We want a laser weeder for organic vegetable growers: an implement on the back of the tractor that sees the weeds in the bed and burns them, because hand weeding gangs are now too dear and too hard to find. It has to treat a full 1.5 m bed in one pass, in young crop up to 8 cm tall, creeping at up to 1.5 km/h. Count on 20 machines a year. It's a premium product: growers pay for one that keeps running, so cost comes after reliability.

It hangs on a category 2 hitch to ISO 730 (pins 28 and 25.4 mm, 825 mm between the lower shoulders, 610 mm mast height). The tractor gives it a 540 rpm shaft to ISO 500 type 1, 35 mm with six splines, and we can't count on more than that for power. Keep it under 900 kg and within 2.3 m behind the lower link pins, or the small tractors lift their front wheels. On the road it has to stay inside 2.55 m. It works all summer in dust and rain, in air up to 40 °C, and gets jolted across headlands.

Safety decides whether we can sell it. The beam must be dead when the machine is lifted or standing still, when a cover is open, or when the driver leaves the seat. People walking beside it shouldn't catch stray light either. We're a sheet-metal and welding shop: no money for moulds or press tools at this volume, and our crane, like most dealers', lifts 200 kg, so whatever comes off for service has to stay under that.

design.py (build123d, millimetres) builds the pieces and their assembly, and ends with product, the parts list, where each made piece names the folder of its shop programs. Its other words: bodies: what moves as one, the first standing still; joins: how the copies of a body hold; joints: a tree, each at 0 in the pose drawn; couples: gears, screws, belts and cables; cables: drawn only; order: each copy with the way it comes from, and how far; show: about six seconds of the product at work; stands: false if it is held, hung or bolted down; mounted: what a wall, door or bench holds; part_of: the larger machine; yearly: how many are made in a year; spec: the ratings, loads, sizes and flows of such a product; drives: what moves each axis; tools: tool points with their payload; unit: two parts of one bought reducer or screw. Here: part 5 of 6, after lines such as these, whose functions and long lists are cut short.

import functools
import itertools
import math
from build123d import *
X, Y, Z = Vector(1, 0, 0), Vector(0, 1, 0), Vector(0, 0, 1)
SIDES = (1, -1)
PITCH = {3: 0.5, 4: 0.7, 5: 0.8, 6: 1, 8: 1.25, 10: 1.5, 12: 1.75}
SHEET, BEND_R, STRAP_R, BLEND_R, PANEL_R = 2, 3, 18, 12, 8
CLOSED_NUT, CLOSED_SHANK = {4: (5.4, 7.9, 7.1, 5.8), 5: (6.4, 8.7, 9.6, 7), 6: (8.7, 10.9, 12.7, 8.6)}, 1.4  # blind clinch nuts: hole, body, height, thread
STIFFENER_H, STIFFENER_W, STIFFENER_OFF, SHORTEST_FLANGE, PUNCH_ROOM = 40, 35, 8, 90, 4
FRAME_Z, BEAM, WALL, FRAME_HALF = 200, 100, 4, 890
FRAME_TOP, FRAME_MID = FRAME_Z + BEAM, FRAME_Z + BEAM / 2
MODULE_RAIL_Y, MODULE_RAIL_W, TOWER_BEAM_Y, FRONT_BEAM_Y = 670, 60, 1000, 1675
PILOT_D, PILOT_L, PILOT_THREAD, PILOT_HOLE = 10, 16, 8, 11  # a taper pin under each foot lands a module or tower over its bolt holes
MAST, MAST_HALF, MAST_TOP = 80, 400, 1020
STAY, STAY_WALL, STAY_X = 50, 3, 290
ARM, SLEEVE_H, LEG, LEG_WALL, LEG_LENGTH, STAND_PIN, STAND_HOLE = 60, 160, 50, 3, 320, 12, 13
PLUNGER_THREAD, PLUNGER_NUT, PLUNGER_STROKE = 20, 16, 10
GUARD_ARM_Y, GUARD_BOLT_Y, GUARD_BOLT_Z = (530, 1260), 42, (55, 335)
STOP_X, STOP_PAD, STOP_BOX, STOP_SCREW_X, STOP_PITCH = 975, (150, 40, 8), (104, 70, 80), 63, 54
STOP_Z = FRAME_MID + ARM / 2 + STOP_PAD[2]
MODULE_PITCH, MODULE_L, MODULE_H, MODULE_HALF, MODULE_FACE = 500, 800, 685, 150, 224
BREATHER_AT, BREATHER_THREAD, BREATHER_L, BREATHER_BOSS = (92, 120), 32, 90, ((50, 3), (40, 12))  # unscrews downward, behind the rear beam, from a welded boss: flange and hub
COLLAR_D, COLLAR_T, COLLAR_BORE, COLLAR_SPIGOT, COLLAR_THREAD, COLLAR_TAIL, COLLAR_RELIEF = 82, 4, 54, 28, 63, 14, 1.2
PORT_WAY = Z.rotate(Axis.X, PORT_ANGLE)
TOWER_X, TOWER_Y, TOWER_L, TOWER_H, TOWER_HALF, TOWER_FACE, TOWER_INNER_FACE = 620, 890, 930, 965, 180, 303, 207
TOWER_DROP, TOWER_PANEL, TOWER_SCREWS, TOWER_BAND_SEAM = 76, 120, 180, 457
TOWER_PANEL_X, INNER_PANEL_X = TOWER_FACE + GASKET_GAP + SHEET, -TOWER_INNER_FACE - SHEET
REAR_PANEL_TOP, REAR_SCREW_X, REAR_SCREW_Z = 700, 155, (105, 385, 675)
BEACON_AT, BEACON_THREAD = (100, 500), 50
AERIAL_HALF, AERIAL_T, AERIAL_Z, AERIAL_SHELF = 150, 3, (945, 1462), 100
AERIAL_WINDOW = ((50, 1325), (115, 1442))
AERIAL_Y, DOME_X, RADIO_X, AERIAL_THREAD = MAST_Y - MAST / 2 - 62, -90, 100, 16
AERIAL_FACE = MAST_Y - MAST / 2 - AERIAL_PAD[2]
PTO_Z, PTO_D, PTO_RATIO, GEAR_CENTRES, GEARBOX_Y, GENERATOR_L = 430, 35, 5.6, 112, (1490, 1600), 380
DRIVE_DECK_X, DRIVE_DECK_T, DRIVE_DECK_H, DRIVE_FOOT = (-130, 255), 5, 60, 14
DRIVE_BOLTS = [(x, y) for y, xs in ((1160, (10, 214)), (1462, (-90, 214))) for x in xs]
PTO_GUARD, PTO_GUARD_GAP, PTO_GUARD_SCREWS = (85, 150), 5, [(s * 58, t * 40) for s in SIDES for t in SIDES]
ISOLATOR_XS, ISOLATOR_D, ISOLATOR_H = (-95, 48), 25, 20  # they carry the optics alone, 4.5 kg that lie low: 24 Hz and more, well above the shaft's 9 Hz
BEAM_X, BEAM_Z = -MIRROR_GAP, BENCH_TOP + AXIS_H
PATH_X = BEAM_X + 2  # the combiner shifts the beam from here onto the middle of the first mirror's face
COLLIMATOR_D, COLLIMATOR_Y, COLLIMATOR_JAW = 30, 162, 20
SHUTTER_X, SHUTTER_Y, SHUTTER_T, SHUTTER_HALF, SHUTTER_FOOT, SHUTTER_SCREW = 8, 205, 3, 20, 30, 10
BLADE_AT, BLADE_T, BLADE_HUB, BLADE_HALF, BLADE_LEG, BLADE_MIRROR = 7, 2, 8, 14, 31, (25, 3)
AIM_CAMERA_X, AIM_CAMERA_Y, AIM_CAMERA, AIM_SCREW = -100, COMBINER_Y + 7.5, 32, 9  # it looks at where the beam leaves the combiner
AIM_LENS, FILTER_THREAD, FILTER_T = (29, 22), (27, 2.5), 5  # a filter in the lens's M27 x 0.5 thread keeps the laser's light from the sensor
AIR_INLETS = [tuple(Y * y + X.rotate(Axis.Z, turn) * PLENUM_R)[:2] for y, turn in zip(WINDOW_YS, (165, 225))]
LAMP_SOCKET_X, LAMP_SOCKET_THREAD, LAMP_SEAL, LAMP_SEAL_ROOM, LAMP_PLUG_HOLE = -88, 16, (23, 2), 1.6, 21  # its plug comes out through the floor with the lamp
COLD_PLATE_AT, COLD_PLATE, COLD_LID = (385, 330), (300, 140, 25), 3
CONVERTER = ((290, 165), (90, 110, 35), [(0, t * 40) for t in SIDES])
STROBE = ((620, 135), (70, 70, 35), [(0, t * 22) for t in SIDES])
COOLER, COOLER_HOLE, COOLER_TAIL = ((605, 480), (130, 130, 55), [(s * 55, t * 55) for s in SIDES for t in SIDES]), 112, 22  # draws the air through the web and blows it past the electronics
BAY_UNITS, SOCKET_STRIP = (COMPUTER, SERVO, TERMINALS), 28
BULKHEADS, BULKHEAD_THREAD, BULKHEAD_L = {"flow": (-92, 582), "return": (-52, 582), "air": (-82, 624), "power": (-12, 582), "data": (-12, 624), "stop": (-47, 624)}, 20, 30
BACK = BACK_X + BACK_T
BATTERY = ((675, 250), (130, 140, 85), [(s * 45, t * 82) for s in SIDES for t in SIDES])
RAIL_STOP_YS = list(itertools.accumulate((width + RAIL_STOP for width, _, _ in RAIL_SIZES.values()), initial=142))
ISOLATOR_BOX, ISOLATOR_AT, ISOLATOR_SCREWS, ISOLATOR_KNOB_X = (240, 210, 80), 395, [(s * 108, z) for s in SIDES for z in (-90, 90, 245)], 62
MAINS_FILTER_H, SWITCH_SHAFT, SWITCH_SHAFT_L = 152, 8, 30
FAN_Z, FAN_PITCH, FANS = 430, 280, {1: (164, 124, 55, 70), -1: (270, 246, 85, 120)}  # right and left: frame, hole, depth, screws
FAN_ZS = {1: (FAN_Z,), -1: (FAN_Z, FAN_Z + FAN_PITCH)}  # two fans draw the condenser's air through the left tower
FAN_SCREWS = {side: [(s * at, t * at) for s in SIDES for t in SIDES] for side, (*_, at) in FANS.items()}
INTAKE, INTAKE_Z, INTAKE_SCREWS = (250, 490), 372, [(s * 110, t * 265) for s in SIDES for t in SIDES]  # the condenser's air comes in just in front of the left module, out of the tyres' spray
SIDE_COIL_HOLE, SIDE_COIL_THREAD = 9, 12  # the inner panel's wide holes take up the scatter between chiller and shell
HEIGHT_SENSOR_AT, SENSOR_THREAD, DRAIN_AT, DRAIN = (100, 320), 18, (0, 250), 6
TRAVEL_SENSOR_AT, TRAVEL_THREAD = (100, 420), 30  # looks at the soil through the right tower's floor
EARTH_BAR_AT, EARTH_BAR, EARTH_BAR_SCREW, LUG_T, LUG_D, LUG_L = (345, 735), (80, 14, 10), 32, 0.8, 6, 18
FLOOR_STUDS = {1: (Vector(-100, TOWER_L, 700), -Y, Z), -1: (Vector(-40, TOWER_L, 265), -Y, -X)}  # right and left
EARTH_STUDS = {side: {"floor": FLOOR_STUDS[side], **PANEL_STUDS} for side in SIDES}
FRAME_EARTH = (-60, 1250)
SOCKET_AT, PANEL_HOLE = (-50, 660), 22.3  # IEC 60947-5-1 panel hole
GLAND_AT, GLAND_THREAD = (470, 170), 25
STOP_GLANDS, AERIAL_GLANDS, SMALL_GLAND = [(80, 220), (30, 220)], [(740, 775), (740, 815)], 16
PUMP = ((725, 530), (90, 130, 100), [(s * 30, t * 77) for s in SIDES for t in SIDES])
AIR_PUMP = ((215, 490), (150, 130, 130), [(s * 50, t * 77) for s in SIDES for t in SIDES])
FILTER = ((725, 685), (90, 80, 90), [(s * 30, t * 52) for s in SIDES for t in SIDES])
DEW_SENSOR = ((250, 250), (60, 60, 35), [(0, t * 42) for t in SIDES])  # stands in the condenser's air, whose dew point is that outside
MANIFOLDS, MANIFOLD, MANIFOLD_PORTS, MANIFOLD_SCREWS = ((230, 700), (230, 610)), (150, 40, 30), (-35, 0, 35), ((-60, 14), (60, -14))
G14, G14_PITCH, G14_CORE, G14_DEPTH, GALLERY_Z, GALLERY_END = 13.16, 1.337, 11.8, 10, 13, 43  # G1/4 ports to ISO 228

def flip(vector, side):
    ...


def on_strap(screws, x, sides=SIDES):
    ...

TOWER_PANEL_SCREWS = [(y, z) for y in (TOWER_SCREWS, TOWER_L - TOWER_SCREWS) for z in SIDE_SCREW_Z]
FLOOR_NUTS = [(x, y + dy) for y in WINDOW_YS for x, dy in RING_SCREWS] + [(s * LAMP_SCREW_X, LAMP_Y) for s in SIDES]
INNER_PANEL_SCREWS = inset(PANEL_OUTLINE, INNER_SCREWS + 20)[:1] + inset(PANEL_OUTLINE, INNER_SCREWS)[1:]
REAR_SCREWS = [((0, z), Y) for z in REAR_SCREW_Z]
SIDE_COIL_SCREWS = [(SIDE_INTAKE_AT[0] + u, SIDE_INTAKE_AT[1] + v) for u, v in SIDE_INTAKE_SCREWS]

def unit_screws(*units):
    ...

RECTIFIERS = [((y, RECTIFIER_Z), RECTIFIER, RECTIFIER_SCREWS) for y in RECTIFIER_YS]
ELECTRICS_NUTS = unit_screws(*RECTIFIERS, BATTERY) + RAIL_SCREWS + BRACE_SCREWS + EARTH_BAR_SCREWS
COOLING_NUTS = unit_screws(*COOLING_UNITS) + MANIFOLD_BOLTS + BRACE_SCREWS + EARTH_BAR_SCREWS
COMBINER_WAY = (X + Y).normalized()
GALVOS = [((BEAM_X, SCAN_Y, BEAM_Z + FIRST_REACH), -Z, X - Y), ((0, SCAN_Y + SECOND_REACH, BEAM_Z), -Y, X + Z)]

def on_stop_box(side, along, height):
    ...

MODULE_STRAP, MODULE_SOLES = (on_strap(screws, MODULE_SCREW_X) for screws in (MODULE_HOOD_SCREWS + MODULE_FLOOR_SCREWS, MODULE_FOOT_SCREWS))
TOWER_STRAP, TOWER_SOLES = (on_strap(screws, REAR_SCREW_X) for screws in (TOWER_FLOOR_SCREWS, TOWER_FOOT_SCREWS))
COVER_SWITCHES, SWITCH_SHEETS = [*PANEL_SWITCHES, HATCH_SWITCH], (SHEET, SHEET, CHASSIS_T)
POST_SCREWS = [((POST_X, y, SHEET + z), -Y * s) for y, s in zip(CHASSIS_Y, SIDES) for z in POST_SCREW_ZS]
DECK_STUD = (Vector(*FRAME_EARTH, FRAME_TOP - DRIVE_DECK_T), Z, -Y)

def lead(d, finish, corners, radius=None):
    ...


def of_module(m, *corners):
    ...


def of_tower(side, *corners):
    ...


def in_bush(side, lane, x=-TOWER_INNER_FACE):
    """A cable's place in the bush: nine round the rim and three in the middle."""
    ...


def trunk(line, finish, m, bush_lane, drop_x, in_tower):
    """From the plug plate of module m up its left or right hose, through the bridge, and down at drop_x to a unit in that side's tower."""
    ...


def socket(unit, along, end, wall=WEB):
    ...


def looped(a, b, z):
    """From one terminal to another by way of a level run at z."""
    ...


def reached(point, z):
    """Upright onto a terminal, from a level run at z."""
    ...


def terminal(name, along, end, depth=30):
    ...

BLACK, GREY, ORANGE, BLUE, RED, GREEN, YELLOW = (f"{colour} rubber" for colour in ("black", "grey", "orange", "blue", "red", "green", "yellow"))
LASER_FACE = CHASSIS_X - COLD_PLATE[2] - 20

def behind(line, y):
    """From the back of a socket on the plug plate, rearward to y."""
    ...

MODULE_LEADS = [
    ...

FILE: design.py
    (8, GREY, [*behind("air", AIR_INLETS[0][1]), (*AIR_INLETS[0], 520), (*AIR_INLETS[0], 12)]),
    (8, GREY, [*behind("air", 400), (-72, 400, 480), (*AIR_INLETS[1], 250), (*AIR_INLETS[1], 12)]),
]
FIBRE, FIBRE_BEND = [(LASER_FACE, 220, COLD_PLATE_AT[1]), (LASER_FACE, 25, COLD_PLATE_AT[1]), (PATH_X, 25, BEAM_Z), (PATH_X, COLLIMATOR_Y - 62, BEAM_Z)], 70


def module_trunks(m):
    port = lambda k, x: [(x, MANIFOLDS[k][0] + MANIFOLD_PORTS[m], MANIFOLDS[k][1]), (BACK + MANIFOLD[2] + 6, MANIFOLDS[k][0] + MANIFOLD_PORTS[m], MANIFOLDS[k][1])]
    air = Vector(BACK + AIR_PUMP[1][2], AIR_PUMP[0][0] + 22 * (m - 1), AIR_PUMP[0][1])
    power = terminal("terminals", 25 * m - 30, 1)
    drop = lambda at, x, z: [(x, at.Y, z + 45), (at.X, at.Y, z), at]
    return [
        trunk("flow", BLUE, m, m, -20, port(0, -20)),
        trunk("return", RED, m, m + 3, 25, port(1, 25)),
        trunk("air", GREY, m, m + 9, 70, [(70, air.Y, air.Z), air]),
        trunk("power", ORANGE, m, m, -20, [(-70, power.Y, 790), (power.X, power.Y, 700), power]),
        trunk("data", BLUE, m, m + 3, 10, drop(terminal("router", 14 * (m - 1), 1), -40, 690)),
        trunk("stop", GREY, m, m + 9, 40, drop(terminal("terminals", 25 * m - 18, 1, 14), -30, 730)),
    ]


def cab_lead(start, dx, dz):
    x, z = SOCKET_AT[0] + dx, SOCKET_AT[1] + dz
    return [*reached(start, z + 45)[::-1], (x, 840, z + 45), (x, 870, z), (x, TOWER_L - 16, z)]


STOP_TERMINAL_Z = STOP_Z + STOP_BOX[2] - 16


def stop_link(side):
    """Inside a stop box, from one fitting to the other."""
    return lead(3, GREY, looped(*[Vector(side * STOP_X + s * (STOP_PITCH / 2 - 6), GUARD_ARM_Y[0], STOP_TERMINAL_Z) for s in SIDES], STOP_TERMINAL_Z - 20))


def stop_lead(side, gland_at, depth):
    """From a stop box along the side rail, and up through the right tower's floor to the safety relay."""
    box, (x, y, _) = Vector(on_stop_box(side, -side * STOP_PITCH / 2, STOP_BOX[2] / 3)[0]), of_tower(1, gland_at)[0]
    along, inboard, low, top = side * (FRAME_HALF - BEAM / 2), side * (FRAME_HALF - BEAM - 25), FRAME_Z + 25, FRAME_TOP + 4
    run = y if side > 0 else TOWER_BEAM_Y + BEAM / 2 + 20
    return lead(6, GREY, [(box.X, box.Y, STOP_TERMINAL_Z), box, box + Y * 90, (along, box.Y + 115, top), (along, run, top), (inboard, run, top), (inboard, run, low), (x, run if side > 0 else y, low),
                          *of_tower(1, (*gland_at, 480), *reached(terminal("relay", -12, -1, depth), 480))])


def aerial_lead(x, gland_at, depth):
    """Hangs under the shelf, passes the foot of the bracket's window, and follows the mast to the right tower."""
    lane, sill, (_, y, z) = math.copysign(12, x), AERIAL_WINDOW[0][1] + 12, of_tower(1, (0, *gland_at))[0]
    run, router = AERIAL_FACE + 35 + lane, terminal("router", 0, 1, depth)
    return lead(5, BLACK, [(x, AERIAL_Y, AERIAL_Z[1] - 16), (x, AERIAL_Y, AERIAL_Z[1] - 45), (3 * lane, AERIAL_Y, sill), (lane, run, sill), (lane, run, MAST_TOP + 3), (STAY_X + lane, run, MAST_TOP + 3),
                           (STAY_X + lane, y, z), *of_tower(1, (router.X, *gland_at), *reached(router, 720))])


def over_bridge(d, finish, lane, start, left_x, in_left):
    """From a terminal on top of the rail to the left tower."""
    return lead(d, finish, [*of_tower(1, *reached(start, 710)[::-1], (90, 260, 770)), in_bush(1, lane, 90), in_bush(-1, lane, left_x), *of_tower(-1, *in_left)])


def earth_way(k):
    return Vector(BACK + EARTH_BAR[2] / 2, EARTH_BAR_AT[0] + 10 * (k - 2), EARTH_BAR_AT[1] + EARTH_BAR[1] / 2)


def into_lug(stud, sheet=SHEET):
    at, way, along = stud
    mouth = at + way * (sheet + LUG_D / 2) + along * LUG_L
    return [mouth + along * 45, mouth]


def earth_leads(side):
    to_floor = [(-128, 860, 775)] if side > 0 else [(-128, 824, 775), (-128, 824, FLOOR_STUDS[side][0].Z)]
    return [(4, GREEN, [*reached(earth_way(k), z)[::-1], *corners, *into_lug(EARTH_STUDS[side][name])]) for k, name, z, corners in (
        (0, "rear", 772, [(-112, 70, 772)]), (1, "side", 765, [(180, 335, 765), (180, 350, 480), (260, 350, 480)]), (3, "inner", 790, [(-180, 355, 790)]), (4, "floor", 765, [(-128, 400, 775), *to_floor]))]


def fan_lead(x, z):
    """From the chiller's terminal box to the back of a condenser fan's frame."""
    return [(x, 740, 142), (x, 740, z), (129, 790, z), (129, TOWER_L - SHEET - FANS[-1][2], z)]


TOWER_LEADS = [
    (12, ORANGE, looped(Vector(0, 32, ISOLATOR_AT + ISOLATOR_BOX[1] / 2 + MAINS_FILTER_H), terminal("monitor", 0, 1), 710)),
    (12, ORANGE, looped(terminal("monitor", 0, -1), terminal("breaker", -8, -1), 490)),
    (8, BLACK, looped(terminal("breaker", 28, -1), terminal("first contactor", 0, -1), 505)),
    (8, BLACK, looped(terminal("first contactor", 0, 1), terminal("second contactor", 0, 1), 655)),
    *[(7, BLACK, looped(terminal("second contactor", 14 * (k - 1), -1, 20 + 14 * k), socket(unit, 35 if k == 0 else -35, 1, BACK), 490 - 14 * k)) for k, unit in enumerate(RECTIFIERS)],
    *[(9, ORANGE, looped(socket(unit, -35 if k == 0 else 35, 1, BACK), terminal("terminals", 25 * k - 15, -1, 36 - 12 * k), 456 - 13 * k)) for k, unit in enumerate(RECTIFIERS)],
    (6, BLACK, looped(terminal("breaker", 15, -1, 45), terminal("logic supply", 0, -1, 70), 480)),
    (6, RED, looped(terminal("logic supply", 0, 1), terminal("buffer", 0, 1), 668)),
    (6, RED, looped(terminal("buffer", 0, -1, 60), socket(BATTERY, 0, 1, BACK), 400)),
    (6, RED, looped(terminal("buffer", 0, -1), terminal("fuses", 0, -1), 492)),
    (4, RED, looped(terminal("fuses", -10, 1, 45), terminal("relay", 12, 1, 45), 662)),
    (4, RED, looped(terminal("fuses", 10, -1, 45), terminal("router", 0, -1, 45), 500)),
    (7, RED, looped(terminal("fuses", 10, -1, 14), terminal("terminals", -35, -1, 14), 495)),
    (5, GREY, looped(terminal("relay", 12, 1, 20), terminal("fuses", -10, 1, 20), 675)),  # both stop lines, by their fuses
    *[(4, GREY, looped(terminal("relay", -12, 1, depth), terminal(name, 0, 1, depth), 650)) for name, depth in (("first contactor", 70), ("second contactor", 55))],
    (5, GREY, [*reached(terminal("relay", 0, 1, 92), 760)[::-1], (*BEACON_AT, 860), (*BEACON_AT, TOWER_H - 16)]),
    (6, GREY, cab_lead(terminal("relay", 12, 1, 92), 4, 4)),  # the cab's supply and stop button
    (4, YELLOW, cab_lead(terminal("relay", 12, 1, 80), -4, 4)),  # arming button
    (4, YELLOW, cab_lead(terminal("relay", 12, 1, 62), -4, -4)),  # seat switch and lift switch
    (6, BLUE, cab_lead(terminal("router", 15, 1, 76), 4, -4)),
    (5, BLACK, [*reached(terminal("breaker", -30, -1, 45), 470)[::-1], (0, 300, 470), (0, 820, FAN_Z + 72), (0, TOWER_L - 57, FAN_Z + 72)]),
    (5, GREY, [(*HEIGHT_SENSOR_AT, 16), (*HEIGHT_SENSOR_AT, 455), *reached(terminal("relay", 12, -1, 80), 455)]),
    (5, GREY, [(*TRAVEL_SENSOR_AT, 16), (*TRAVEL_SENSOR_AT, 500), *reached(terminal("relay", 12, -1, 94), 500)]),
    (4, GREEN, looped(terminal("terminals", 40, 1, 8), earth_way(2), 778)),
]
COOLING_LEADS = [
    (12, BLUE, [(50, 435, 357), (50, 435, 410), (120, 362, 460), (120, 362, 700), (BACK + GALLERY_Z, 362, 700), (BACK + GALLERY_Z, 311, 700)]),  # chiller to the flow manifold
    (12, RED, [(BACK + GALLERY_Z, 311, 610), (BACK + GALLERY_Z, 390, 610)]),  # return manifold to the tank
    (12, BLUE, [(-60, 640, 540), (-60, 690, 540)]),  # tank to the pump
    (12, BLUE, [(-98, 725, 595), (-98, 725, 645)]),  # pump to the filter
    (12, BLUE, [(BACK + FILTER[1][2], *FILTER[0]), (150, *FILTER[0]), (150, 435, 520), (150, 435, 357)]),  # filter to the chiller
    (6, BLACK, [(180, PUMP[0][0], 142), (180, *PUMP[0]), (BACK + PUMP[1][2], *PUMP[0])]),
    (6, BLACK, [(180, 680, 142), (180, 680, 380), (-30, 480, 380), (-98, 215, 380), (-98, 215, 425)]),
    *[(6, BLACK, fan_lead(205 + 28 * k, z + 70)) for k, z in enumerate(FAN_ZS[-1])],  # the fans' mains
    *[(4, GREY, fan_lead(219 + 28 * k, z + 90)) for k, z in enumerate(FAN_ZS[-1])],  # their speed
    (4, GREY, [*reached(socket(DEW_SENSOR, -20, 1, BACK), 340)[::-1], (195, 390, 360), (195, 668, 360), (195, 668, 142)]),  # dew point to the chiller
    (4, GREEN, [(250, 680, 142), (250, 680, 780), *reached(earth_way(2), 780)]),
]
GLAND = of_tower(1, (INNER_PANEL_X, *GLAND_AT))[0]
CABLES = [
    *[lead(d, finish, of_module(m, *corners)) for m in range(3) for d, finish, corners in MODULE_LEADS],
    *[lead(5, YELLOW, of_module(m, *FIBRE), FIBRE_BEND) for m in range(3)],  # armoured fibres
    *[run for m in range(3) for run in module_trunks(m)],
    *[lead(d, finish, of_tower(s, *corners)) for s in SIDES for d, finish, corners in earth_leads(s)],
    lead(4, GREEN, [(GEAR_CENTRES - 52, 1190, PTO_Z + 135), (FRAME_EARTH[0], 1190, PTO_Z + 135), *into_lug(DECK_STUD, DRIVE_DECK_T)]),
    *[lead(d, finish, of_tower(1, *corners)) for d, finish, corners in TOWER_LEADS],
    *[lead(d, finish, of_tower(-1, *corners)) for d, finish, corners in COOLING_LEADS],
    lead(13, ORANGE, [(GEAR_CENTRES, GEARBOX_Y[0] - GENERATOR_L + 180, PTO_Z + 135), (GEAR_CENTRES, GLAND.Y, PTO_Z + 135), (225, GLAND.Y, PTO_Z + 135), (320, GLAND.Y, GLAND.Z), *of_tower(1, (-148, *GLAND_AT), (-148, 45, GLAND_AT[1]), (-40, 45, 200), (-40, 45, ISOLATOR_AT - 105))]),
    over_bridge(12, BLACK, 6, terminal("breaker", -10, 1, 40), 225, [(225, 680, 480), (225, 680, 142)]),  # chiller mains
    over_bridge(5, GREY, 7, terminal("relay", -12, 1, 82), 205, [(205, 700, 500), (205, 700, 142)]),  # flow contact
    over_bridge(5, BLUE, 7.5, terminal("router", -15, 1, 68), 240, [(240, 715, 500), (240, 715, 142)]),  # the chiller's Ethernet
    over_bridge(5, GREY, 8, terminal("relay", -12, 1, 92), 170, [(170, HEIGHT_SENSOR_AT[1], 300), (*HEIGHT_SENSOR_AT, 120), (*HEIGHT_SENSOR_AT, 16)]),  # left height sensor
    *[stop_lead(s, at, depth) for s, at, depth in zip(SIDES, STOP_GLANDS, (90, 75))], *map(stop_link, SIDES),
    *[aerial_lead(x, at, depth) for x, at, depth in zip((RADIO_X, DOME_X), AERIAL_GLANDS, (48, 60))],
]


# ---------------------------------------------------------------- Product

LIGHT, SLATE, DARK, ANODISED, ZINC = "#e9eae4 paint", "#48575c paint", "#3a4447 paint", "black anodised aluminium", "zinc steel"
S355, DC01, ALU_SHEET, ALU, STAINLESS = "structural steel S355", "steel DC01", "aluminium 5052-H32", "aluminium 6061-T6", "stainless steel 304"
S235, GALVANISED, BRASS, SPONGE, EPDM, ACRYLIC = "mild steel S235", "galvanised steel DX51D", "brass C360", "foam", "rubber EPDM", "acrylic"
BRAZING_SHEET = "aluminium 3003 brazing sheet"
MADE = {
    (S355, DARK): ["Rear beam", "Front beam", "Side rail", "Module rail", "Tower beam", "Drive deck", "Mast post", "Mast head", "Mast stay", "Lower cheek", "Top cheek", "Guard arm",
                   "Guard plate", "Stop pad", "Stand arm", "Stand sleeve", "Stand leg", "Stand foot", "Portal", "Portal strut", "Aerial pad", "Bridge spigot"],
    (DC01, DARK): ["Bridge floor", "Bridge duct", "Bridge end", "Bridge lid"],
    (DC01, "yellow paint"): ["PTO guard"],
    (DC01, LIGHT): ["Right tower floor", "Left tower floor", "Tower seam strip", "Right tower hood", "Left tower hood", "Right rear panel", "Left rear panel", "Tower panel", "Right inner panel", "Left inner panel"],
    (DC01, SLATE): ["Right upper band", "Left upper band", "Right lower band", "Left lower band", "Right inner band", "Left inner band"],
    (GALVANISED, ZINC): ["Electrics plate", "Cooling plate", "Back plate rib", "Right tower stiffener", "Left tower stiffener", "Right tower land frame", "Left tower land frame"],
    (S235, ZINC): ["Module foot", "Tower foot", "Plate brace", "Tower lifting bar"],
    (S235, LIGHT): ["Aerial bracket"],
    (STAINLESS, "stainless steel"): ["Right guard", "Left guard"],
    (ALU_SHEET, LIGHT): ["Module floor", "Module seam strip", "Module hood", "Module panel", "Hatch"],
    (ALU_SHEET, SLATE): ["Right module band", "Left module band"],
    (ALU_SHEET, "aluminium"): ["Chassis", "Chassis rib", "Plug plate", "Right module stiffener", "Left module stiffener", "Right module land frame", "Left module land frame"],
    (ALU_SHEET, ANODISED): ["Shutter bracket", "Shutter blade"],
    (ALU, ANODISED): ["Optical plate", "Scanner block", "Collimator clamp", "Combiner mount", "Camera riser", "Mirror holder", "Window ring", "Lamp body", "Beam dump"],
    (ALU, "aluminium"): ["Hose collar", "Cold plate", "Chassis post", "Module lifting bar"],
    (BRASS, "brass"): ["Manifold"],
    (BRAZING_SHEET, "aluminium"): ["Cold plate lid"],
    (SPONGE, "black rubber"): ["Module gasket", "Tower gasket", "Hatch gasket", "Condenser gasket", "Pane tape"],
    (EPDM, "black rubber"): ["Window gasket"],
    (ACRYLIC, "clear"): ["Lamp pane"],
    ("FR4", "green plastic"): ["Interlock board"],
    ("FR4", "white plastic"): ["LED board"],
}
STANDARD = {  # screws that have no insert nut go in with medium thread-locker
    "CLINCH M5": ["Lid nut", "Rear panel nut", "Inner panel nut", "Outlet nut", "Electrics nut", "Cooling nut", "Plug plate nut", "Bay nut"], "CLINCH M6": ["Air nut"],
    "STUD M4x22": ["Cover switch screw"], "STUD M5x15": ["Frame earth stud"], "ISO7380 M5x10": ["Plug plate screw", "Bay screw"],
    "ISO4762 M3x6": ["LED screw"], "ISO4762 M3x8": ["Solenoid screw", "Board screw"],
    "ISO4762 M4x10": ["Unit screw", "Cooler screw"], "ISO4762 M4x12": ["Shutter bracket screw"], "ISO4762 M4x16": ["Aiming camera screw", "Laser screw"], "ISO4762 M4x30": ["Riser screw"], "ISO4762 M4x40": ["Stereo camera screw"],
    "ISO4762 M5x12": ["Post screw"], "ISO4762 M5x16": ["Cold plate screw", "Combiner screw"], "ISO4762 M5x35": ["Clamp screw"], "ISO4762 M5x60": ["Dump screw"], "ISO4762 M5x70": ["Mount screw"],
    "ISO4762 M6x16": ["Isolator screw"],
    "ISO4017 M12x40": ["Drive bolt"], "ISO7040 M12": ["Drive nut"], "ISO10511 M5": ["Blade nut"], "ISO10511 M4": ["Cover switch nut"],
    "ISO4026 M3x4": ["Holder screw"], "ISO2338 4x12": ["Dowel"], "STANDOFF M3x12": ["Standoff"], "ORING 112x3": ["Window seal"], "ORING 23x2": ["Lamp seal"],
}
WEATHERED = {
    "ISO7380 M5x8 A2": ["Upright screw"], "ISO7380 M8x16 A2": ["Module lifting plug", "Tower lifting plug"], "ISO10511 M5x0.8 A2": ["Earth nut", "Frame earth nut"],
    "ISO7380 M5x10 A2": ["Lid screw", "Rear panel screw", "Inner panel screw", "Switch screw", "Outlet screw", "Intake screw", "Stop box screw", "Cooling screw", "Rail screw", "Rectifier screw", "Battery screw"],
    "ISO7380 M5x16 A2": ["Earth bar screw"],
    "ISO7380 M5x12 A2": ["Module panel screw", "Tower panel screw", "Hatch screw", "Fan screw", "Side filter screw", "Brace head screw"], "ISO7380 M6x10 A2": ["Module strap screw", "Tower strap screw"], "ISO7380 M8x12 A2": ["Guard screw", "Aerial screw"],
    "ISO10642 M6x25 A2": ["Module foot screw", "Tower foot screw"], "ISO10642 M6x30 A2": ["Chassis screw"],
    "ISO4762 M5x35 A2": ["Manifold screw"], "ISO4762 M6x16 A2": ["Back plate screw"], "ISO4762 M6x20 A2": ["Chiller screw", "Brace foot screw"],
    "ISO4762 M4x16 A2": ["Lamp screw"], "ISO4762 M4x20 A2": ["Window screw"], "ISO4762 M6x12 A2": ["PTO guard screw"], "ISO4762 M10x20 A2": ["Module bolt", "Tower bolt"], "ISO7089 M10 A2": ["Module washer", "Tower washer"],
}
GALVO = "galvanometer scanner motor, 20 mm aperture, 0.020 N m/A, 8.2 A, 25 A peak, with bearings and optical encoder"
SOLENOID = "rotary solenoid 24 V 10 W, 45 degrees, with return spring, stops, and contacts for open and shut"
GENSET = "power take-off generator 230 V 7 kVA with step-up gearbox 1:5.6"
PLUNGER = "spring index plunger M20 x 1.5, pin 12, stroke 10"
HANDLE = "rotary handle with detents, 90 degrees, M22 centre fixing"
MAIN_SWITCH = "switch-disconnector 230 V 40 A with mains filter and surge arrester, both for 480 V"


def thread(d, start, end, male=False, pitch=None):
    return {"male": male, "d": d, "pitch": pitch or PITCH[d], "from": list(start), "to": list(end)}


def tapped(points, d, z0, z1):
    return [thread(d, (x, y, z0), (x, y, z1)) for x, y in points]


def barrel(d, length=16, pitch=1.5):
    return [thread(d, (0, 0, 0), (0, 0, -length), True, pitch)]


def bought(name, grams, finish, material="steel", threads=(), **words):
    return {"bought": name, "grams": grams, "finish": finish, "material": material, **({"threads": list(threads)} if threads else {}), **words}


def lock_nut(d, height, grams, pitch=1.5):
    return bought(f"lock nut M{d} x {pitch}", grams, "chrome", "brass", [thread(d, (0, 0, 0), (0, 0, height), pitch=pitch)])


def blind_nut(d, grams):
    return bought(f"knurled self-clinching nut M{d} with closed end", grams, "stainless steel", STAINLESS, tapped([(0, 0)], d, -CLOSED_SHANK, CLOSED_NUT[d][3] - CLOSED_SHANK))


def socket_of(name, grams):
    return bought(name, grams, "chrome", "brass", barrel(BULKHEAD_THREAD))


def hose():
    return bought("corrugated hose 63 x 76, wire reinforced", 420, "#262625 rubber", "rubber", flexible=True)


UNITS = {
    "Stand nut": bought("weld nut M20 x 1.5", 55, DARK, S235, [thread(PLUNGER_THREAD, (0, 0, 0), (0, 0, PLUNGER_NUT), pitch=1.5)]),
    "Stand plunger": bought(PLUNGER, 70, ZINC, threads=barrel(PLUNGER_THREAD, 14)), "Stand pin": bought(PLUNGER, 70, "blackened steel"),
    "Lower link pin": bought("lower link pin 28, category 2, hardened", 640, ZINC),
    "Top link pin": bought("top link pin 25.4, category 2, hardened", 490, ZINC), "Linch pin": bought("linch pin 11 with spring ring clip", 50, ZINC),
    "Satellite dome": bought("satellite antenna, M16 stud", 250, "#8d8f8c plastic", "ABS", barrel(AERIAL_THREAD)),
    "Radio aerial": bought("mobile radio antenna, M16 stud", 180, "white plastic", "ABS", barrel(AERIAL_THREAD)), "Aerial nut": lock_nut(AERIAL_THREAD, 6, 10),
    "Gearbox case": bought(GENSET, 21000, "#2f4f7a paint", "cast iron", [thread(6, (x, GEARBOX_Y[1], z), (x, GEARBOX_Y[1] - 12, z)) for x, z in PTO_GUARD_SCREWS]),
    "PTO shaft": bought(GENSET, 9500, "steel"), "PTO bearing": bought(GENSET, 320, "steel"), "Generator case": bought(GENSET, 12000, "#2f4f7a paint", "aluminium"),
    "Generator stator": bought(GENSET, 27000, "copper"), "Generator rotor": bought(GENSET, 17000, "steel"), "Generator bearing": bought(GENSET, 200, "steel"),

    **{name: bought("taper locating pin 10, M8 stud", 10, "stainless steel", STAINLESS, barrel(PILOT_THREAD, 12, PITCH[PILOT_THREAD])) for name in ("Module pilot", "Tower pilot")},
    **{name: blind_nut(6, 7) for name in ("Module lip nut", "Tower lip nut")},
    "Cover switch": bought("coded magnetic safety switch 24 V 1 A, two contacts, plugged at both ends", 30, "red plastic", "PA6"),
    "Cover magnet": bought("coded magnet for a safety switch", 8, "red plastic", "PA6"),
    "Earth stud": {"bought": "STUD M5x15", "finish": LIGHT}, "Earth bar": bought("earth bar, 5 screw terminals", 85, "brass", "brass"),
    **{name: bought("crimp ring terminal M5", 2, "tin", "copper") for name in ("Earth lug", "Frame earth lug")},
    **{name: blind_nut(5, 3.5) for name in ("Module panel nut", "Hatch nut", "Tower panel nut", "Upright nut")}, "Floor nut": blind_nut(4, 2.2),
    **{name: bought("knurled press-in spacer 6 x 10 x 4", 2, "stainless steel", STAINLESS) for name in ("Module panel spacer", "Hatch spacer", "Tower panel spacer")},
    "Breather": bought("desiccant breather cartridge M32, IP67, with its seal", 70, "grey plastic", "PA6", barrel(BREATHER_THREAD)),
    "Breather nut": bought("flanged aluminium weld boss M32 x 1.5", 20, LIGHT, ALU, [thread(BREATHER_THREAD, (0, 0, 0), (0, 0, BREATHER_BOSS[1][1]), pitch=1.5)]),
    "Collar washer": bought("sealing washer M63, EPDM", 4, "black rubber", "rubber"),
    "Tube insert": bought("ribbed, slit sealing insert M63 for 12, 12 and 10 mm, EPDM", 45, "black rubber", "rubber"), "Cable insert": bought("ribbed, slit sealing insert M63 for 12, 6 and 6 mm, EPDM", 50, "black rubber", "rubber"),
    "Collar nut": lock_nut(COLLAR_THREAD, 8, 75), "Left hose": hose(), "Middle hose": hose(), "Right hose": hose(),
    "Hose clamp": bought("worm-drive hose clip 60-80", 30, "chrome", STAINLESS, flexible=True),
    "Window": bought("fused silica window 120 x 4, coated", 100, "clear", "glass"), "Combiner": bought("dichroic beam combiner 50 x 3", 13, "clear", "glass"),
    "First mirror": bought("scan mirror 28 x 29, coated silica", 4, "chrome", "glass"), "Second mirror": bought("scan mirror 32 x 49, coated silica", 8.5, "chrome", "glass"),
    "Shutter mirror": bought("dielectric mirror 25 x 3, 450 nm, 45 degrees, 99.8 %", 3.2, "chrome", "glass"),
    "Air fitting": bought("push-in fitting M6 for 8 mm tube, with O-ring", 14, "chrome", "brass", barrel(6, 4.5, 1)),
    **{name: bought("push-in fitting G1/4 for 12 mm tube, with O-ring", 30, "chrome", "brass", barrel(G14, 8, G14_PITCH)) for name in ("Manifold fitting", "Cold plate fitting")},
    "Coolant coupling": socket_of("dry-break bulkhead coupling M20 for 12 mm tube", 90), "Air coupling": socket_of("push-in bulkhead Y-piece M20, 10 mm tube to two of 8 mm", 45),
    "Power socket": socket_of("power socket M23, 48 V 30 A and 24 V 8 A, M20 bulkhead", 80), "Data socket": socket_of("Ethernet socket M12, X-coded, M20 bulkhead", 40),
    "Stop socket": socket_of("signal socket M12, A-coded, 5 poles, M20 bulkhead", 40), "Bulkhead nut": lock_nut(BULKHEAD_THREAD, 5, 8),
    "Thermostat": bought("bimetal thermostat on an M4 stud, opens at 45 C, 24 V 1 A", 6, "aluminium", "aluminium", barrel(4, 6, PITCH[4])),
    "Air cooler": bought("air-to-water cooler 300 W at 15 K, with fan 24 V 10 W and finger guard", 900, "#30353a paint", "aluminium", tapped(COOLER[2], 4, 0, 10)),
    "Isolator": bought("anti-vibration mount 25 x 20, M6 male and female", 25, "black rubber", threads=[*barrel(6, 12, 1), thread(6, (0, 0, ISOLATOR_H), (0, 0, ISOLATOR_H - 8))]),
    "Galvo case": bought(GALVO, 150, "blackened steel"), "Galvo coil": bought(GALVO, 32, "copper", "copper"), "Galvo bearing": bought(GALVO, 2, "steel"),
    "Galvo encoder": bought(GALVO, 4, "green plastic", "FR4"), "Galvo rotor": bought(GALVO, 20, "steel"),
    "Collimator": bought("fibre collimator and focus lens, 14 mm beam, 3 mm spot at 1 m", 160, "aluminium", "aluminium"),
    "Shutter solenoid": bought(SOLENOID, 70, ZINC, threads=tapped([(0, s * SHUTTER_SCREW) for s in SIDES], 3, 0, -7)),
    "Shutter rotor": bought(SOLENOID, 12, "steel", threads=[thread(5, (0, 0, BLADE_AT), (0, 0, BLADE_AT + 9), True)]),
    "Aiming camera": bought("USB camera 5 V 3 W, C-mount, with 25 mm lens and trigger input", 110, "#30353a paint", "aluminium", [
        *tapped([(0, s * AIM_SCREW) for s in SIDES], 4, 0, 10), thread(FILTER_THREAD[0], *[(AIM_CAMERA / 2 + AIM_LENS[1] - depth, 0, AIM_CAMERA / 2) for depth in (0, FILTER_THREAD[1] + 1)], pitch=0.5)]),
    "Camera filter": bought("long-pass glass filter M27 x 0.5, OD 6 at 450 nm, clear from 500 nm", 5, "black anodised aluminium", "aluminium", barrel(*FILTER_THREAD, 0.5)),
    "Stereo camera": bought("stereo camera 5 V 5 W, 2.35 MP, 8 mm lenses that block 450 nm, global shutter, exposure output", 330, "#30353a paint", "aluminium"),
    "Thermal pad": bought("thermal pad 152 x 37 x 0.5, 3 W/mK", 7, "grey rubber", "silicone"),
    "Lamp socket": bought("power socket M12, L-coded, 63 V 16 A, M16 thread, with leads", 20, "chrome", "brass", barrel(LAMP_SOCKET_THREAD, 6)),
    "Strobe driver": bought("LED strobe controller 48 V, constant-current pulses to 20 A, with trigger input and output", 220, "#30353a paint", "aluminium", tapped(STROBE[2], 4, 0, 10)),
    "Grommet": bought("rubber grommet 40 x 3", 6, "black rubber", "rubber"), "Cable bush": bought("rubber sleeve grommet 62, EPDM", 18, "black rubber", "rubber"),
    "Diode laser": bought("fibre-coupled diode laser, 235 W optical, 450 nm, with thermistor", 2400, "#c9a64a paint", "aluminium"),
    "Laser driver": bought("laser current driver 48 V 800 W, with enable loop and thermistor cut-out", 650, "#30353a paint", "aluminium"),
    "Computer": bought("embedded GPU computer 24 V 60 W, fanless", 1300, "#30353a paint", "aluminium"),
    "Galvo servo": bought("two-axis galvanometer servo driver +-24 V, 25 A peak, differential inputs 0.4 V a degree, position outputs 0.25 V a degree", 520, "#8a1f1f paint", "aluminium"),
    "Converter": bought("DC converter 48 V to +-24 V, 500 W", 480, "aluminium", "aluminium", tapped(CONVERTER[2], 4, 0, 10)),
    "Module terminals": bought("fused distribution block 48 V 32 A and 24 V 6 A", 160, "grey plastic", "PA6"),
    "Emission beacon": bought("LED beacon with sounder 24 V 4 W, M50, IP66, smoked lens", 220, "#7b8381 plastic", "PC", barrel(BEACON_THREAD)), "Beacon nut": lock_nut(BEACON_THREAD, 7, 45),
    "Emission lamp": bought("LED signal lamp 22 mm, 24 V 1 W, amber", 30, "orange plastic", "PC", barrel(22)),
    "Stop box": bought("control box IP66 for two 22 mm fittings, with cable gland", 320, "yellow plastic", "PC", [thread(22, (s * STOP_PITCH / 2, 0, STOP_BOX[2]), (s * STOP_PITCH / 2, 0, STOP_BOX[2] - 20), pitch=1.5) for s in SIDES]),
    "Stop button": bought("emergency stop button 22 mm, two contacts, 24 V", 70, "red plastic", "PA6", barrel(22)),
    "Key switch": bought("lock-out key switch, two contacts, 22 mm, 24 V", 70, "chrome", "zinc", barrel(22)),
    "Cab socket": bought("round socket, 22 mm, 19 poles, for the cab's display, stop button, arming button, seat switch and lift switch", 60, "chrome", "brass", barrel(22)), "Fitting nut": lock_nut(22, 6, 12),
    "Cable gland": bought("cable gland M25 with strain relief", 25, "black plastic", "PA6", barrel(GLAND_THREAD)), "Gland nut": lock_nut(GLAND_THREAD, 6, 15),
    "Small gland": bought("cable gland M16 with strain relief", 10, "black plastic", "PA6", barrel(SMALL_GLAND)), "Small gland nut": lock_nut(SMALL_GLAND, 6, 10),
    "Main switch": bought(MAIN_SWITCH, 3000, "grey plastic", "PC", [*tapped([(x, -z) for x, z in ISOLATOR_SCREWS], 5, 0, 12), thread(22, (ISOLATOR_KNOB_X, 0, 0), (ISOLATOR_KNOB_X, 0, 14), pitch=1.5)]),
    "Switch plate": bought(HANDLE, 35, "#c8702a plastic", "PA6", barrel(22, 14)), "Switch handle": bought(HANDLE, 45, "#c8702a plastic", "PA6"),
    "Filter fan": bought("filter fan 230 V 20 W with finger guard", 800, "#55595c plastic", "ABS", tapped(FAN_SCREWS[1], 5, 0, 12)),
    "Condenser fan": bought("EC mixed-flow exhaust fan 230 V 170 W, 240 mm, 750 m3/h at 280 Pa, for air to 60 C, with speed input and finger guard", 2600, "#55595c paint", "aluminium", tapped(FAN_SCREWS[-1], 5, 0, 12)),
    "Filter louvre": bought("rain louvre 124 with filter mat, IP54", 180, "#55595c plastic", "ABS"), "Exhaust louvre": bought("rain louvre 246 with self-closing flaps", 520, "#55595c plastic", "ABS"),
    "Intake filter": bought("rain louvre 250 x 490 with washable filter mat, IP54", 1300, "#55595c plastic", "ABS", tapped(INTAKE_SCREWS, 5, 0, 12)),
    "Side filter": bought("rain louvre 440 x 340 with washable filter mat, IP54", 1700, "#55595c paint", "aluminium"),
    "Height sensor": bought("ultrasonic distance switch M18, 24 V, with a switching window", 40, "chrome", "brass", barrel(SENSOR_THREAD, pitch=1)), "Sensor nut": lock_nut(SENSOR_THREAD, 4, 8, 1),
    "Travel sensor": bought("optical ground-speed sensor M30, 24 V 3 W, from 0.05 km/h, two pulse outputs", 160, "chrome", "brass", barrel(TRAVEL_THREAD)), "Travel sensor nut": lock_nut(TRAVEL_THREAD, 5, 18),
    "Dew point sensor": bought("dew point transmitter 24 V, 4 to 20 mA, with sintered cap", 180, "grey plastic", "PC"),
    "Rail clamp": bought("screw end clamp for 35 mm rail", 10, "grey plastic", "PA6"),
    "Rectifier": bought("power supply 230 V to 48 V 1500 W, on its mounting bracket", 3200, "aluminium", "aluminium"), "DIN rail": bought("DIN rail 35 x 7.5 x 660", 220, ZINC),
    "Mains monitor": bought("voltage and frequency relay with 40 A contactor, 230 V, bears 480 V, rail clip", 450, "white plastic", "PA6"),
    "Breakers": bought("residual-current breaker 40 A with fuses 20, 16 and 4 A, rail clip", 700, "white plastic", "PA6"),
    "Buffer unit": bought("DC buffer unit 24 V 20 A with charger and shutdown signal, rail clip", 600, "aluminium", "aluminium"),
    "Battery": bought("sealed lead battery module 24 V 3.4 Ah, with 25 A fuse", 3300, "#33383b paint"), "Branch fuses": bought("electronic fuse, 24 V, eight channels of 2 to 6 A, rail clip", 200, "grey plastic", "PA6"),
    "Contactor": bought("contactor 230 V 25 A, coil 24 V, mirror contact, rail clip", 480, "#55595c plastic", "PA6"), "Safety relay": bought("configurable two-channel safety relay 24 V, 20 inputs, speed monitor, 3 A outputs with cross-fault test and read-back, rail clip", 300, "yellow plastic", "PA6"),
    "Logic supply": bought("power supply 230 V to 24 V 480 W, rail clip", 1000, "aluminium", "aluminium"), "Router": bought("mobile radio router with satellite receiver and five Ethernet ports, 24 V 10 W, rail clip", 530, "#2f4f7a paint", "aluminium"),
    "Tower terminals": bought("terminal row 41 A with earth terminals, rail clip", 350, "grey plastic", "PA6"),
    "Chiller": bought("liquid chiller 230 V 1400 W, 3.5 kW cooling at 22 C in air of 40 C, set point 22 to 31 C by dew point input and Ethernet, with L-shaped condenser of 0.27 m2, fan speed output, thermostat and flow switch",
                      51500, "#33383b paint", threads=[thread(5, (TOWER_INNER_FACE, y, z - SHEET), (TOWER_INNER_FACE - SIDE_COIL_THREAD, y, z - SHEET)) for y, z in SIDE_COIL_SCREWS]),
    "Tank": bought("coolant tank 8 l on a steel bracket, vented cap, filled", 9500, "white plastic", "HDPE"), "Pump": bought("coolant pump 230 V 150 W, 12 l/min at 2 bar", 3400, "#2f4f7a paint", STAINLESS),
    "Air pump": bought("side-channel air pump 230 V 200 W, 240 l/min at 0.1 bar, with intake filter", 4500, "#55595c paint", "aluminium"), "Filter": bought("coolant filter 50 um on a steel bracket", 600, "blue plastic", "PP"),
}
PLANNED_THREADS = {"Hose collar": [thread(COLLAR_THREAD, (0, 0, -3), (0, 0, -COLLAR_TAIL), True, 1.5)]}


def own(piece, count=1, k=0):
    """The copies of a piece that belong to module or tower k, which has count of them."""
    return [f"{piece}-{k * count + i + 1}" for i in range(count)]


def put(copies, way=Z, travel=150, **words):
    return {"put": [copies] if isinstance(copies, str) else list(copies), "from": [round(v, 4) for v in way.normalized()], "travel": travel, **words}


def group(name, *steps):
    return {"group": name, "steps": list(steps)}


def each_way(copies, spots, travel=25, way=1, side=1):
    """One step for all fasteners that come from the same direction."""
    steps = {}
    for name, spot in zip(copies, spots):
        steps.setdefault(tuple(flip(spot[1], side) * way), []).append(name)
    return [put(names, Vector(direction), travel) for direction, names in steps.items()]


def led(copies, *moves):
    """Brought in by several straight moves, given from its place outward."""
    return {"put": [copies] if isinstance(copies, str) else list(copies), "path": [[round(v, 2) for v in move] for move in moves]}


def joined(kind, copies, to):
    return [[name, to, kind] for name in ([copies] if isinstance(copies, str) else copies)]


def paired(kind, these, those):
    return [[a, b, kind] for a, b in zip(these, those)]


def galvo_unit(g):
    return [f"Galvo case-{g + 1}", f"Galvo coil-{g + 1}", f"Galvo encoder-{g + 1}", f"Galvo rotor-{g + 1}", *(f"Galvo bearing-{g // 2 * 4 + g % 2 + n}" for n in (1, 3))]


def module_lip_nuts(m, side):
    """A band's nuts for the strap and the feet, and the places of their screws."""
    return zip(*[(name, spot) for name, spot in zip(own("Module lip nut", len(MODULE_STRAP + MODULE_SOLES), m), MODULE_STRAP + MODULE_SOLES) if spot[0].X * side > 0])


HOSES = [*own("Left hose", 2), *own("Middle hose", 2), *own("Right hose", 2)]
GENERATOR_SET = ["Gearbox case-1", "PTO shaft-1", *own("PTO bearing", 2), "Generator case-1", "Generator stator-1", "Generator rotor-1", *own("Generator bearing", 2)]
RAIL_GEAR = ["Mains monitor-1", "Breakers-1", *own("Contactor", 2), "Safety relay-1", "Logic supply-1", "Buffer unit-1", "Branch fuses-1", "Router-1", "Tower terminals-1"]
BAY_SCREWS = len(unit_screws(*BAY_UNITS))

# The frame is MIG welded. Nuts, studs and standoffs that are listed as pressed are self-clinching: the sheet flows into their undercut
FRAME_JOINS = [
    *[join for beam in ("Rear beam-1", "Front beam-1", "Module rail-1", "Tower beam-1") for join in joined("weld", own("Side rail", 2), beam)],
    *joined("weld", ["Drive deck-1", *own("Mast post", 2), *own("Lower cheek", 4)], "Front beam-1"),
    *joined("weld", ["Drive deck-1", "Portal-1", *own("Mast stay", 2)], "Tower beam-1"),
    *joined("weld", [*own("Mast post", 2), *own("Mast stay", 2), *own("Top cheek", 2), *own("Portal strut", 2), "Aerial pad-1"], "Mast head-1"), *joined("weld", own("Portal strut", 2), "Portal-1"),
    *[join for k in range(2) for join in joined("weld", own("Guard arm", 2, k) + own("Stand arm", 2, k), f"Side rail-{k + 1}")],
    *paired("weld", own("Guard plate", 4), own("Guard arm", 4)), *paired("weld", own("Stand sleeve", 4), own("Stand arm", 4)), *paired("weld", own("Stand foot", 4), own("Stand leg", 4)),
    *paired("weld", own("Stand nut", 4), own("Stand sleeve", 4)), *paired("weld", own("Stop pad", 2), own("Guard arm", 4)[::2]),
    *joined("weld", ["Bridge floor-1", *own("Bridge end", 2), *own("Bridge spigot", 6)], "Bridge duct-1"), ["Bridge floor-1", "Portal-1", "weld"],
    *joined("press", own("Lid nut", 4), "Bridge floor-1"), ["Frame earth stud-1", "Drive deck-1", "press"],
    *paired("clamp", own("Linch pin", 3), [*own("Lower link pin", 2), "Top link pin-1"]),
    *paired("clamp", own("Hose clamp", 12), HOSES * 2),
    *paired("press", HOSES * 2, own("Hose collar", 6) + own("Bridge spigot", 6)),  # a cuff is pushed on by hand, and its clip squeezes it onto the spigot
    *paired("press", own("Tube insert", 3), own("Hose collar", 6)[::2]), *paired("press", own("Cable insert", 3), own("Hose collar", 6)[1::2]),
    *joined("snap", RAIL_GEAR + own("Rail clamp", len(RAIL_STOP_YS)), "DIN rail-1"),
    *joined("press", own("Electrics nut", len(ELECTRICS_NUTS)), "Electrics plate-1"), *joined("press", own("Cooling nut", len(COOLING_NUTS)), "Cooling plate-1"),
    *paired("glue", own("Back plate rib", 2), ["Electrics plate-1", "Cooling plate-1"]), *joined("press", own("Outlet nut", 4), "Right inner panel-1"),
    ["Condenser gasket-1", "Left rear panel-1", "glue"],  # self-adhesive
]
FRAME_ORDER = [
    {"put": ["Rear beam-1"]}, put(own("Side rail", 2)), put("Front beam-1"), put(["Module rail-1", "Tower beam-1"]), put("Drive deck-1"), put(own("Lower cheek", 4), Y),
    put(own("Mast post", 2)), put("Mast head-1"), put(own("Mast stay", 2), Z - Y), put(own("Top cheek", 2), Y), put([*own("Guard arm", 4), *own("Stand arm", 4)]), put([*own("Guard plate", 4), *own("Stand sleeve", 4)], travel=400),
    put(own("Stand nut", 4), Y, 30), put(own("Stop pad", 2), Z, 30), put("Aerial pad-1", -Y, 30), put(own("Portal strut", 2)), put("Portal-1", -Y, 30),
    group("bridge", {"put": ["Bridge floor-1"]}, put(own("Lid nut", 4), Z, 10), put("Bridge duct-1"), put(own("Bridge spigot", 6), PORT_WAY), put(own("Bridge end", 2))), put("@bridge"),
    *[step for k in range(4) for step in (group(f"stand {k + 1}", {"put": [f"Stand leg-{k + 1}"]}, put(f"Stand foot-{k + 1}", -Z)), put(f"@stand {k + 1}", -Z, LEG_LENGTH))],
    *[put([f"Stand plunger-{k + 1}", f"Stand pin-{k + 1}"], Y, 40) for k in range(4)],
    put("Frame earth stud-1", -Z, 20), put("Frame earth lug-1", Z, 20), put("Frame earth nut-1", Z, 20),
    put(GENERATOR_SET, Z, 200), put(own("Drive bolt", 4), -Z, 60), *[led(name, Z * 24, X * math.copysign(22, x - GEAR_CENTRES), Z * 900) for name, (x, _) in zip(own("Drive nut", 4), DRIVE_BOLTS)], put("PTO guard-1", Y, 200), put(own("PTO guard screw", 4), Y, 20),
    put("Aerial bracket-1", -Y, 30), led(own("Aerial screw", 4), -Y * 130, Z * 900), put(["Satellite dome-1", "Radio aerial-1"], Z, 30), put(own("Aerial nut", 2), -Z, 20),
]


def module_joins(m):
    one = lambda piece: f"{piece}-{m + 1}"
    return [
        *paired("weld", own("Module seam strip", 2, m), [one("Module floor"), one("Module hood")]),  # spot welds
        [one("Breather nut"), one("Module floor"), "weld"],  # TIG, all round
        *[join for k, (hand, s) in enumerate(zip(("Right", "Left"), SIDES)) for panel in [f"Module panel-{2 * m + k + 1}"] for join in (
            *joined("press", [*own("Module panel nut", 4, 2 * m + k), *next(module_lip_nuts(m, s))], one(f"{hand} module band")),
            *joined("glue", [one(f"{hand} module land frame"), *own("Module lifting bar", 2, m)], one(f"{hand} module band")),
            *joined("press", own("Cover switch screw", 2, 3 * m + k), one(f"{hand} module land frame")),
            *joined("press", own("Module panel spacer", 4, 2 * m + k), panel), *joined("glue", [one(f"{hand} module stiffener"), f"Module gasket-{2 * m + k + 1}"], panel))],
        *paired("glue", own("Cover magnet", 3, m), [one("Right module stiffener"), one("Left module stiffener"), one("Hatch")]),
        *joined("press", own("Hatch nut", 8, m), one("Module hood")), *joined("press", own("Hatch spacer", 8, m), one("Hatch")), [one("Hatch gasket"), one("Hatch"), "glue"],
        *joined("press", own("Floor nut", len(FLOOR_NUTS), m) + own("Air nut", 2, m), one("Module floor")),
        *joined("press", own("Standoff", 4, m) + own("Bay nut", BAY_SCREWS, m) + own("Cover switch screw", 2, 3 * m + 2), one("Chassis")), *joined("press", own("Plug plate nut", 2, m), one("Plug plate")),
        [one("Chassis rib"), one("Chassis"), "glue"], *joined("snap", own("Grommet", 2, m), one("Chassis")), *joined("press", own("Dowel", 6, m), one("Optical plate")),
        *joined("clamp", own("Galvo case", 2, m), one("Scanner block")), [one("Collimator"), one("Collimator clamp"), "clamp"], [one("Cold plate lid"), one("Cold plate"), "braze"],
        *paired("glue", [one("First mirror"), one("Second mirror"), one("Shutter mirror")], [*own("Mirror holder", 2, m), one("Shutter blade")]),
        [one("Combiner"), one("Combiner mount"), "glue"], [one("Pane tape"), one("Lamp body"), "glue"], [one("Lamp pane"), one("Pane tape"), "glue"],
    ]


def module_order(m):
    one, some = lambda piece: f"{piece}-{m + 1}", lambda piece, count: own(piece, count, m)
    part, fit = lambda name, first, *steps: group(f"{name} {m + 1}", {"put": [first]}, *steps), lambda name, way, travel: put(f"@{name} {m + 1}", way, travel)
    clamp_screws, magnets = some("Clamp screw", 3), some("Cover magnet", 3)
    switches = [(put(own("Cover switch screw", 2, 3 * m + k), -way, 25), put(name, way, 25), put(own("Cover switch nut", 2, 3 * m + k), way, 15)) for k, (name, (_, way, _)) in enumerate(zip(some("Cover switch", 3), COVER_SWITCHES))]
    mirrors = [step for g, (name, (_, way, out)) in enumerate(zip(("First mirror", "Second mirror"), GALVOS)) for step in (
        put(galvo_unit(2 * m + g), -way, 90), put(clamp_screws[g], (-X, Z)[g], 40),
        part(name.lower(), some("Mirror holder", 2)[g], put(one(name), way, 20)), fit(name.lower(), way, 20), put(some("Holder screw", 2)[g], out, 10))]
    bands = [(part(f"{hand} land frame", one(f"{hand} module land frame"), *switches[k]),
              part(f"{hand} module band", one(f"{hand} module band"), put(own("Module panel nut", 4, 2 * m + k), -X * s, 10), *each_way(*module_lip_nuts(m, s), travel=10), fit(f"{hand} land frame", -X * s, 110)),
              fit(f"{hand} module band", X * s, 60)) for k, (hand, s) in enumerate((("Right", 1), ("Left", -1)))]
    return group(
        f"module {m + 1}", {"put": [one("Module floor")]}, put([some("Module seam strip", 2)[0], one("Breather nut")], Z, 20), put(some("Floor nut", len(FLOOR_NUTS)) + some("Air nut", 2), Z, 10),
        *[step for k in range(2) for step in (part(f"window {k + 1} of", some("Window ring", 2)[k], *[put(some(piece, 2)[k], Z, 20) for piece in ("Window seal", "Window", "Window gasket")]), fit(f"window {k + 1} of", -Z, 30))],
        put(some("Window screw", 12), -Z, 25), put(some("Air fitting", 2), Z, 20),
        part("lamp", one("Lamp body"), put(one("Lamp socket"), Z, 20), put(one("Thermal pad"), -Z, 30), put(one("LED board"), -Z, 30), put(some("LED screw", 2), -Z, 25), put(one("Pane tape"), -Z, 10), put(one("Lamp pane"), -Z, 10), put(one("Lamp seal"), Z, 20)),
        fit("lamp", -Z, 30), put(some("Lamp screw", 2), -Z, 30), put(some("Module foot", 2), -Z, 30), put(some("Isolator", 4), Z, 30),
        part("optics", one("Optical plate"), put(some("Dowel", 6), Z, 20),
             part("scanner", one("Scanner block"), *mirrors), fit("scanner", Z, 50),
             part("collimator", one("Collimator clamp"), put(one("Collimator"), -Y, 60), put(clamp_screws[2], Z, 40)), fit("collimator", Z, 50), put(some("Mount screw", 3), Z, 120),
             part("combiner", one("Combiner mount"), put(one("Combiner"), Z.cross(COMBINER_WAY), 10)), fit("combiner", Z, 80), put(some("Combiner screw", 2), Z, 80),
             part("shutter", one("Shutter bracket"), put([one("Shutter solenoid"), one("Shutter rotor")], -Y, 30), put(some("Solenoid screw", 2), Y, 20),
                  part("blade", one("Shutter blade"), put(one("Shutter mirror"), -COMBINER_WAY, 10)), fit("blade", Y, 30), put(one("Blade nut"), Y, 20)),
             fit("shutter", Z, 80), put(some("Shutter bracket screw", 2), Z, 20), put(some("Beam dump", 2), Z, 80), put(some("Dump screw", 4), Z, 70),
             part("aiming camera", one("Camera riser"), put(one("Aiming camera"), Z, 30), put(some("Aiming camera screw", 2), -Z, 35), put(one("Camera filter"), X, 10)), fit("aiming camera", Z, 80),
             put(one("Stereo camera"), Z, 80), put(some("Riser screw", 2) + some("Stereo camera screw", 2), Z, 70)),
        fit("optics", Z, 650), put(some("Isolator screw", 4), Z, 25),
        part("cold plate", one("Cold plate"), put(one("Cold plate lid"), X, 20), put(some("Cold plate fitting", 2), -Y, 30),
             put([one("Diode laser"), one("Laser driver")], -X, 30), put([*some("Laser screw", 6), one("Thermostat")], -X, 45)),
        part("plug plate", one("Plug plate"), put(some("Plug plate nut", 2), -X, 10), put([*some("Coolant coupling", 2), *map(one, ("Air coupling", "Power socket", "Data socket", "Stop socket"))], Y, 30), put(some("Bulkhead nut", 6), -Y, 45)),
        part("chassis", one("Chassis"), put(some("Standoff", 4) + some("Bay nut", BAY_SCREWS), X, 20), put(one("Chassis rib"), X, 20), *switches[2],
             put(some("Chassis post", 2), X, 50), *each_way(some("Post screw", 4), POST_SCREWS), put(some("Grommet", 2), X, 20), put(map(one, ("Converter", "Strobe driver")), X, 60), put(some("Unit screw", 4), -X, 20),
             fit("cold plate", -X, 30), put(one("Air cooler"), -X, 30), fit("plug plate", -X, 30), put(some("Cold plate screw", 4) + some("Cooler screw", 4) + some("Plug plate screw", 2), X, 25),
             put(map(one, ("Computer", "Galvo servo", "Module terminals", "Interlock board")), -X, 200), put(some("Bay screw", BAY_SCREWS) + some("Board screw", 4), -X, 20)),
        fit("chassis", Z, 650), put(some("Chassis screw", 4), -Z, 35),
        part("hood", one("Module hood"), put(some("Module seam strip", 2)[1], -Y, 20), put(some("Hatch nut", 8), -Z, 10),
             put(some("Collar washer", 2), Z, 10), put(some("Hose collar", 2), Z, 30), put(some("Collar nut", 2), -Z, 20)),
        led(f"@hood {m + 1}", -Y * 75, Z * 700),
        *bands[0], put(some("Module lifting bar", 2), -X, 2 * MODULE_HALF + 20), *bands[1], put(some("Module lifting plug", 4), Z, 25),
        *each_way(some("Module strap screw", len(MODULE_STRAP)), MODULE_STRAP, way=-1), put(some("Module foot screw", 4) + some("Module pilot", 2), -Z, 35),
        *[step for k, (hand, s) in enumerate((("Right", 1), ("Left", -1))) for step in (
            part(f"{hand} panel", some("Module panel", 2)[k], put(own("Module panel spacer", 4, 2 * m + k), -X * s, 10), put([one(f"{hand} module stiffener"), some("Module gasket", 2)[k]], -X * s, 20), put(magnets[k], -X * s, 30)),
            fit(f"{hand} panel", X * s, STIFFENER_H + 10), put(own("Module panel screw", 4, 2 * m + k), X * s, 25))],
        part("hatch", one("Hatch"), put(some("Hatch spacer", 8), -Z, 10), put([one("Hatch gasket"), magnets[2]], -Z, 20)), fit("hatch", Z, 20), put(some("Hatch screw", 8), Z, 20))


def band_nuts(t):
    """Each band of tower t with its clinch nuts and the way each comes from."""
    hand, s = ("Right", "Left")[t], SIDES[t]
    band = lambda x, z: f"{hand} {'inner' if x < 0 else 'upper' if z > TOWER_BAND_SEAM else 'lower'} band-1"
    lips = [(band(at.X, at.Z), name, way) for piece, spots in (("Rear panel nut", on_strap(REAR_SCREWS, REAR_SCREW_X)), ("Tower lip nut", TOWER_STRAP + TOWER_SOLES))
            for name, (at, way) in zip(own(piece, len(spots), t), spots)]
    outer = [(band(1, z), name, -X * s) for name, (_, z) in zip(own("Tower panel nut", len(TOWER_PANEL_SCREWS), t), TOWER_PANEL_SCREWS)]
    return lips + outer + [(band(-1, 0), name, X * s) for name in own("Inner panel nut", len(INNER_PANEL_SCREWS), t)]


def tower_joins(t):
    hand = ("Right", "Left")[t]
    return [
        *paired("weld", own("Tower seam strip", 3, t), [f"{hand} tower floor-1", f"{hand} tower floor-1", f"{hand} rear panel-1"]), [f"{hand} upper band-1", f"{hand} lower band-1", "weld"],  # spot welds; a TIG butt weld
        *[join for name in ("upper", "lower") for join in joined("glue", f"{hand} tower land frame-1", f"{hand} {name} band-1")],
        *[join for name in ("upper", "inner") for join in joined("glue", own("Tower lifting bar", 2, t), f"{hand} {name} band-1")],
        *[[nut_name, band, "press"] for band, nut_name, _ in band_nuts(t)], [f"Cable bush-{t + 1}", f"Bridge end-{t + 1}", "snap"],
        *joined("press", own("Tower panel spacer", len(TOWER_PANEL_SCREWS), t), f"Tower panel-{t + 1}"), *joined("glue", [f"{hand} tower stiffener-1", f"Tower gasket-{t + 1}"], f"Tower panel-{t + 1}"),
        *joined("press", own("Upright nut", 2, t), f"{hand} tower stiffener-1"),
        *paired("press", own("Earth stud", 4, t), [f"{hand} tower floor-1", f"{hand} rear panel-1", f"{hand} inner panel-1", f"Tower panel-{t + 1}"]),
    ]
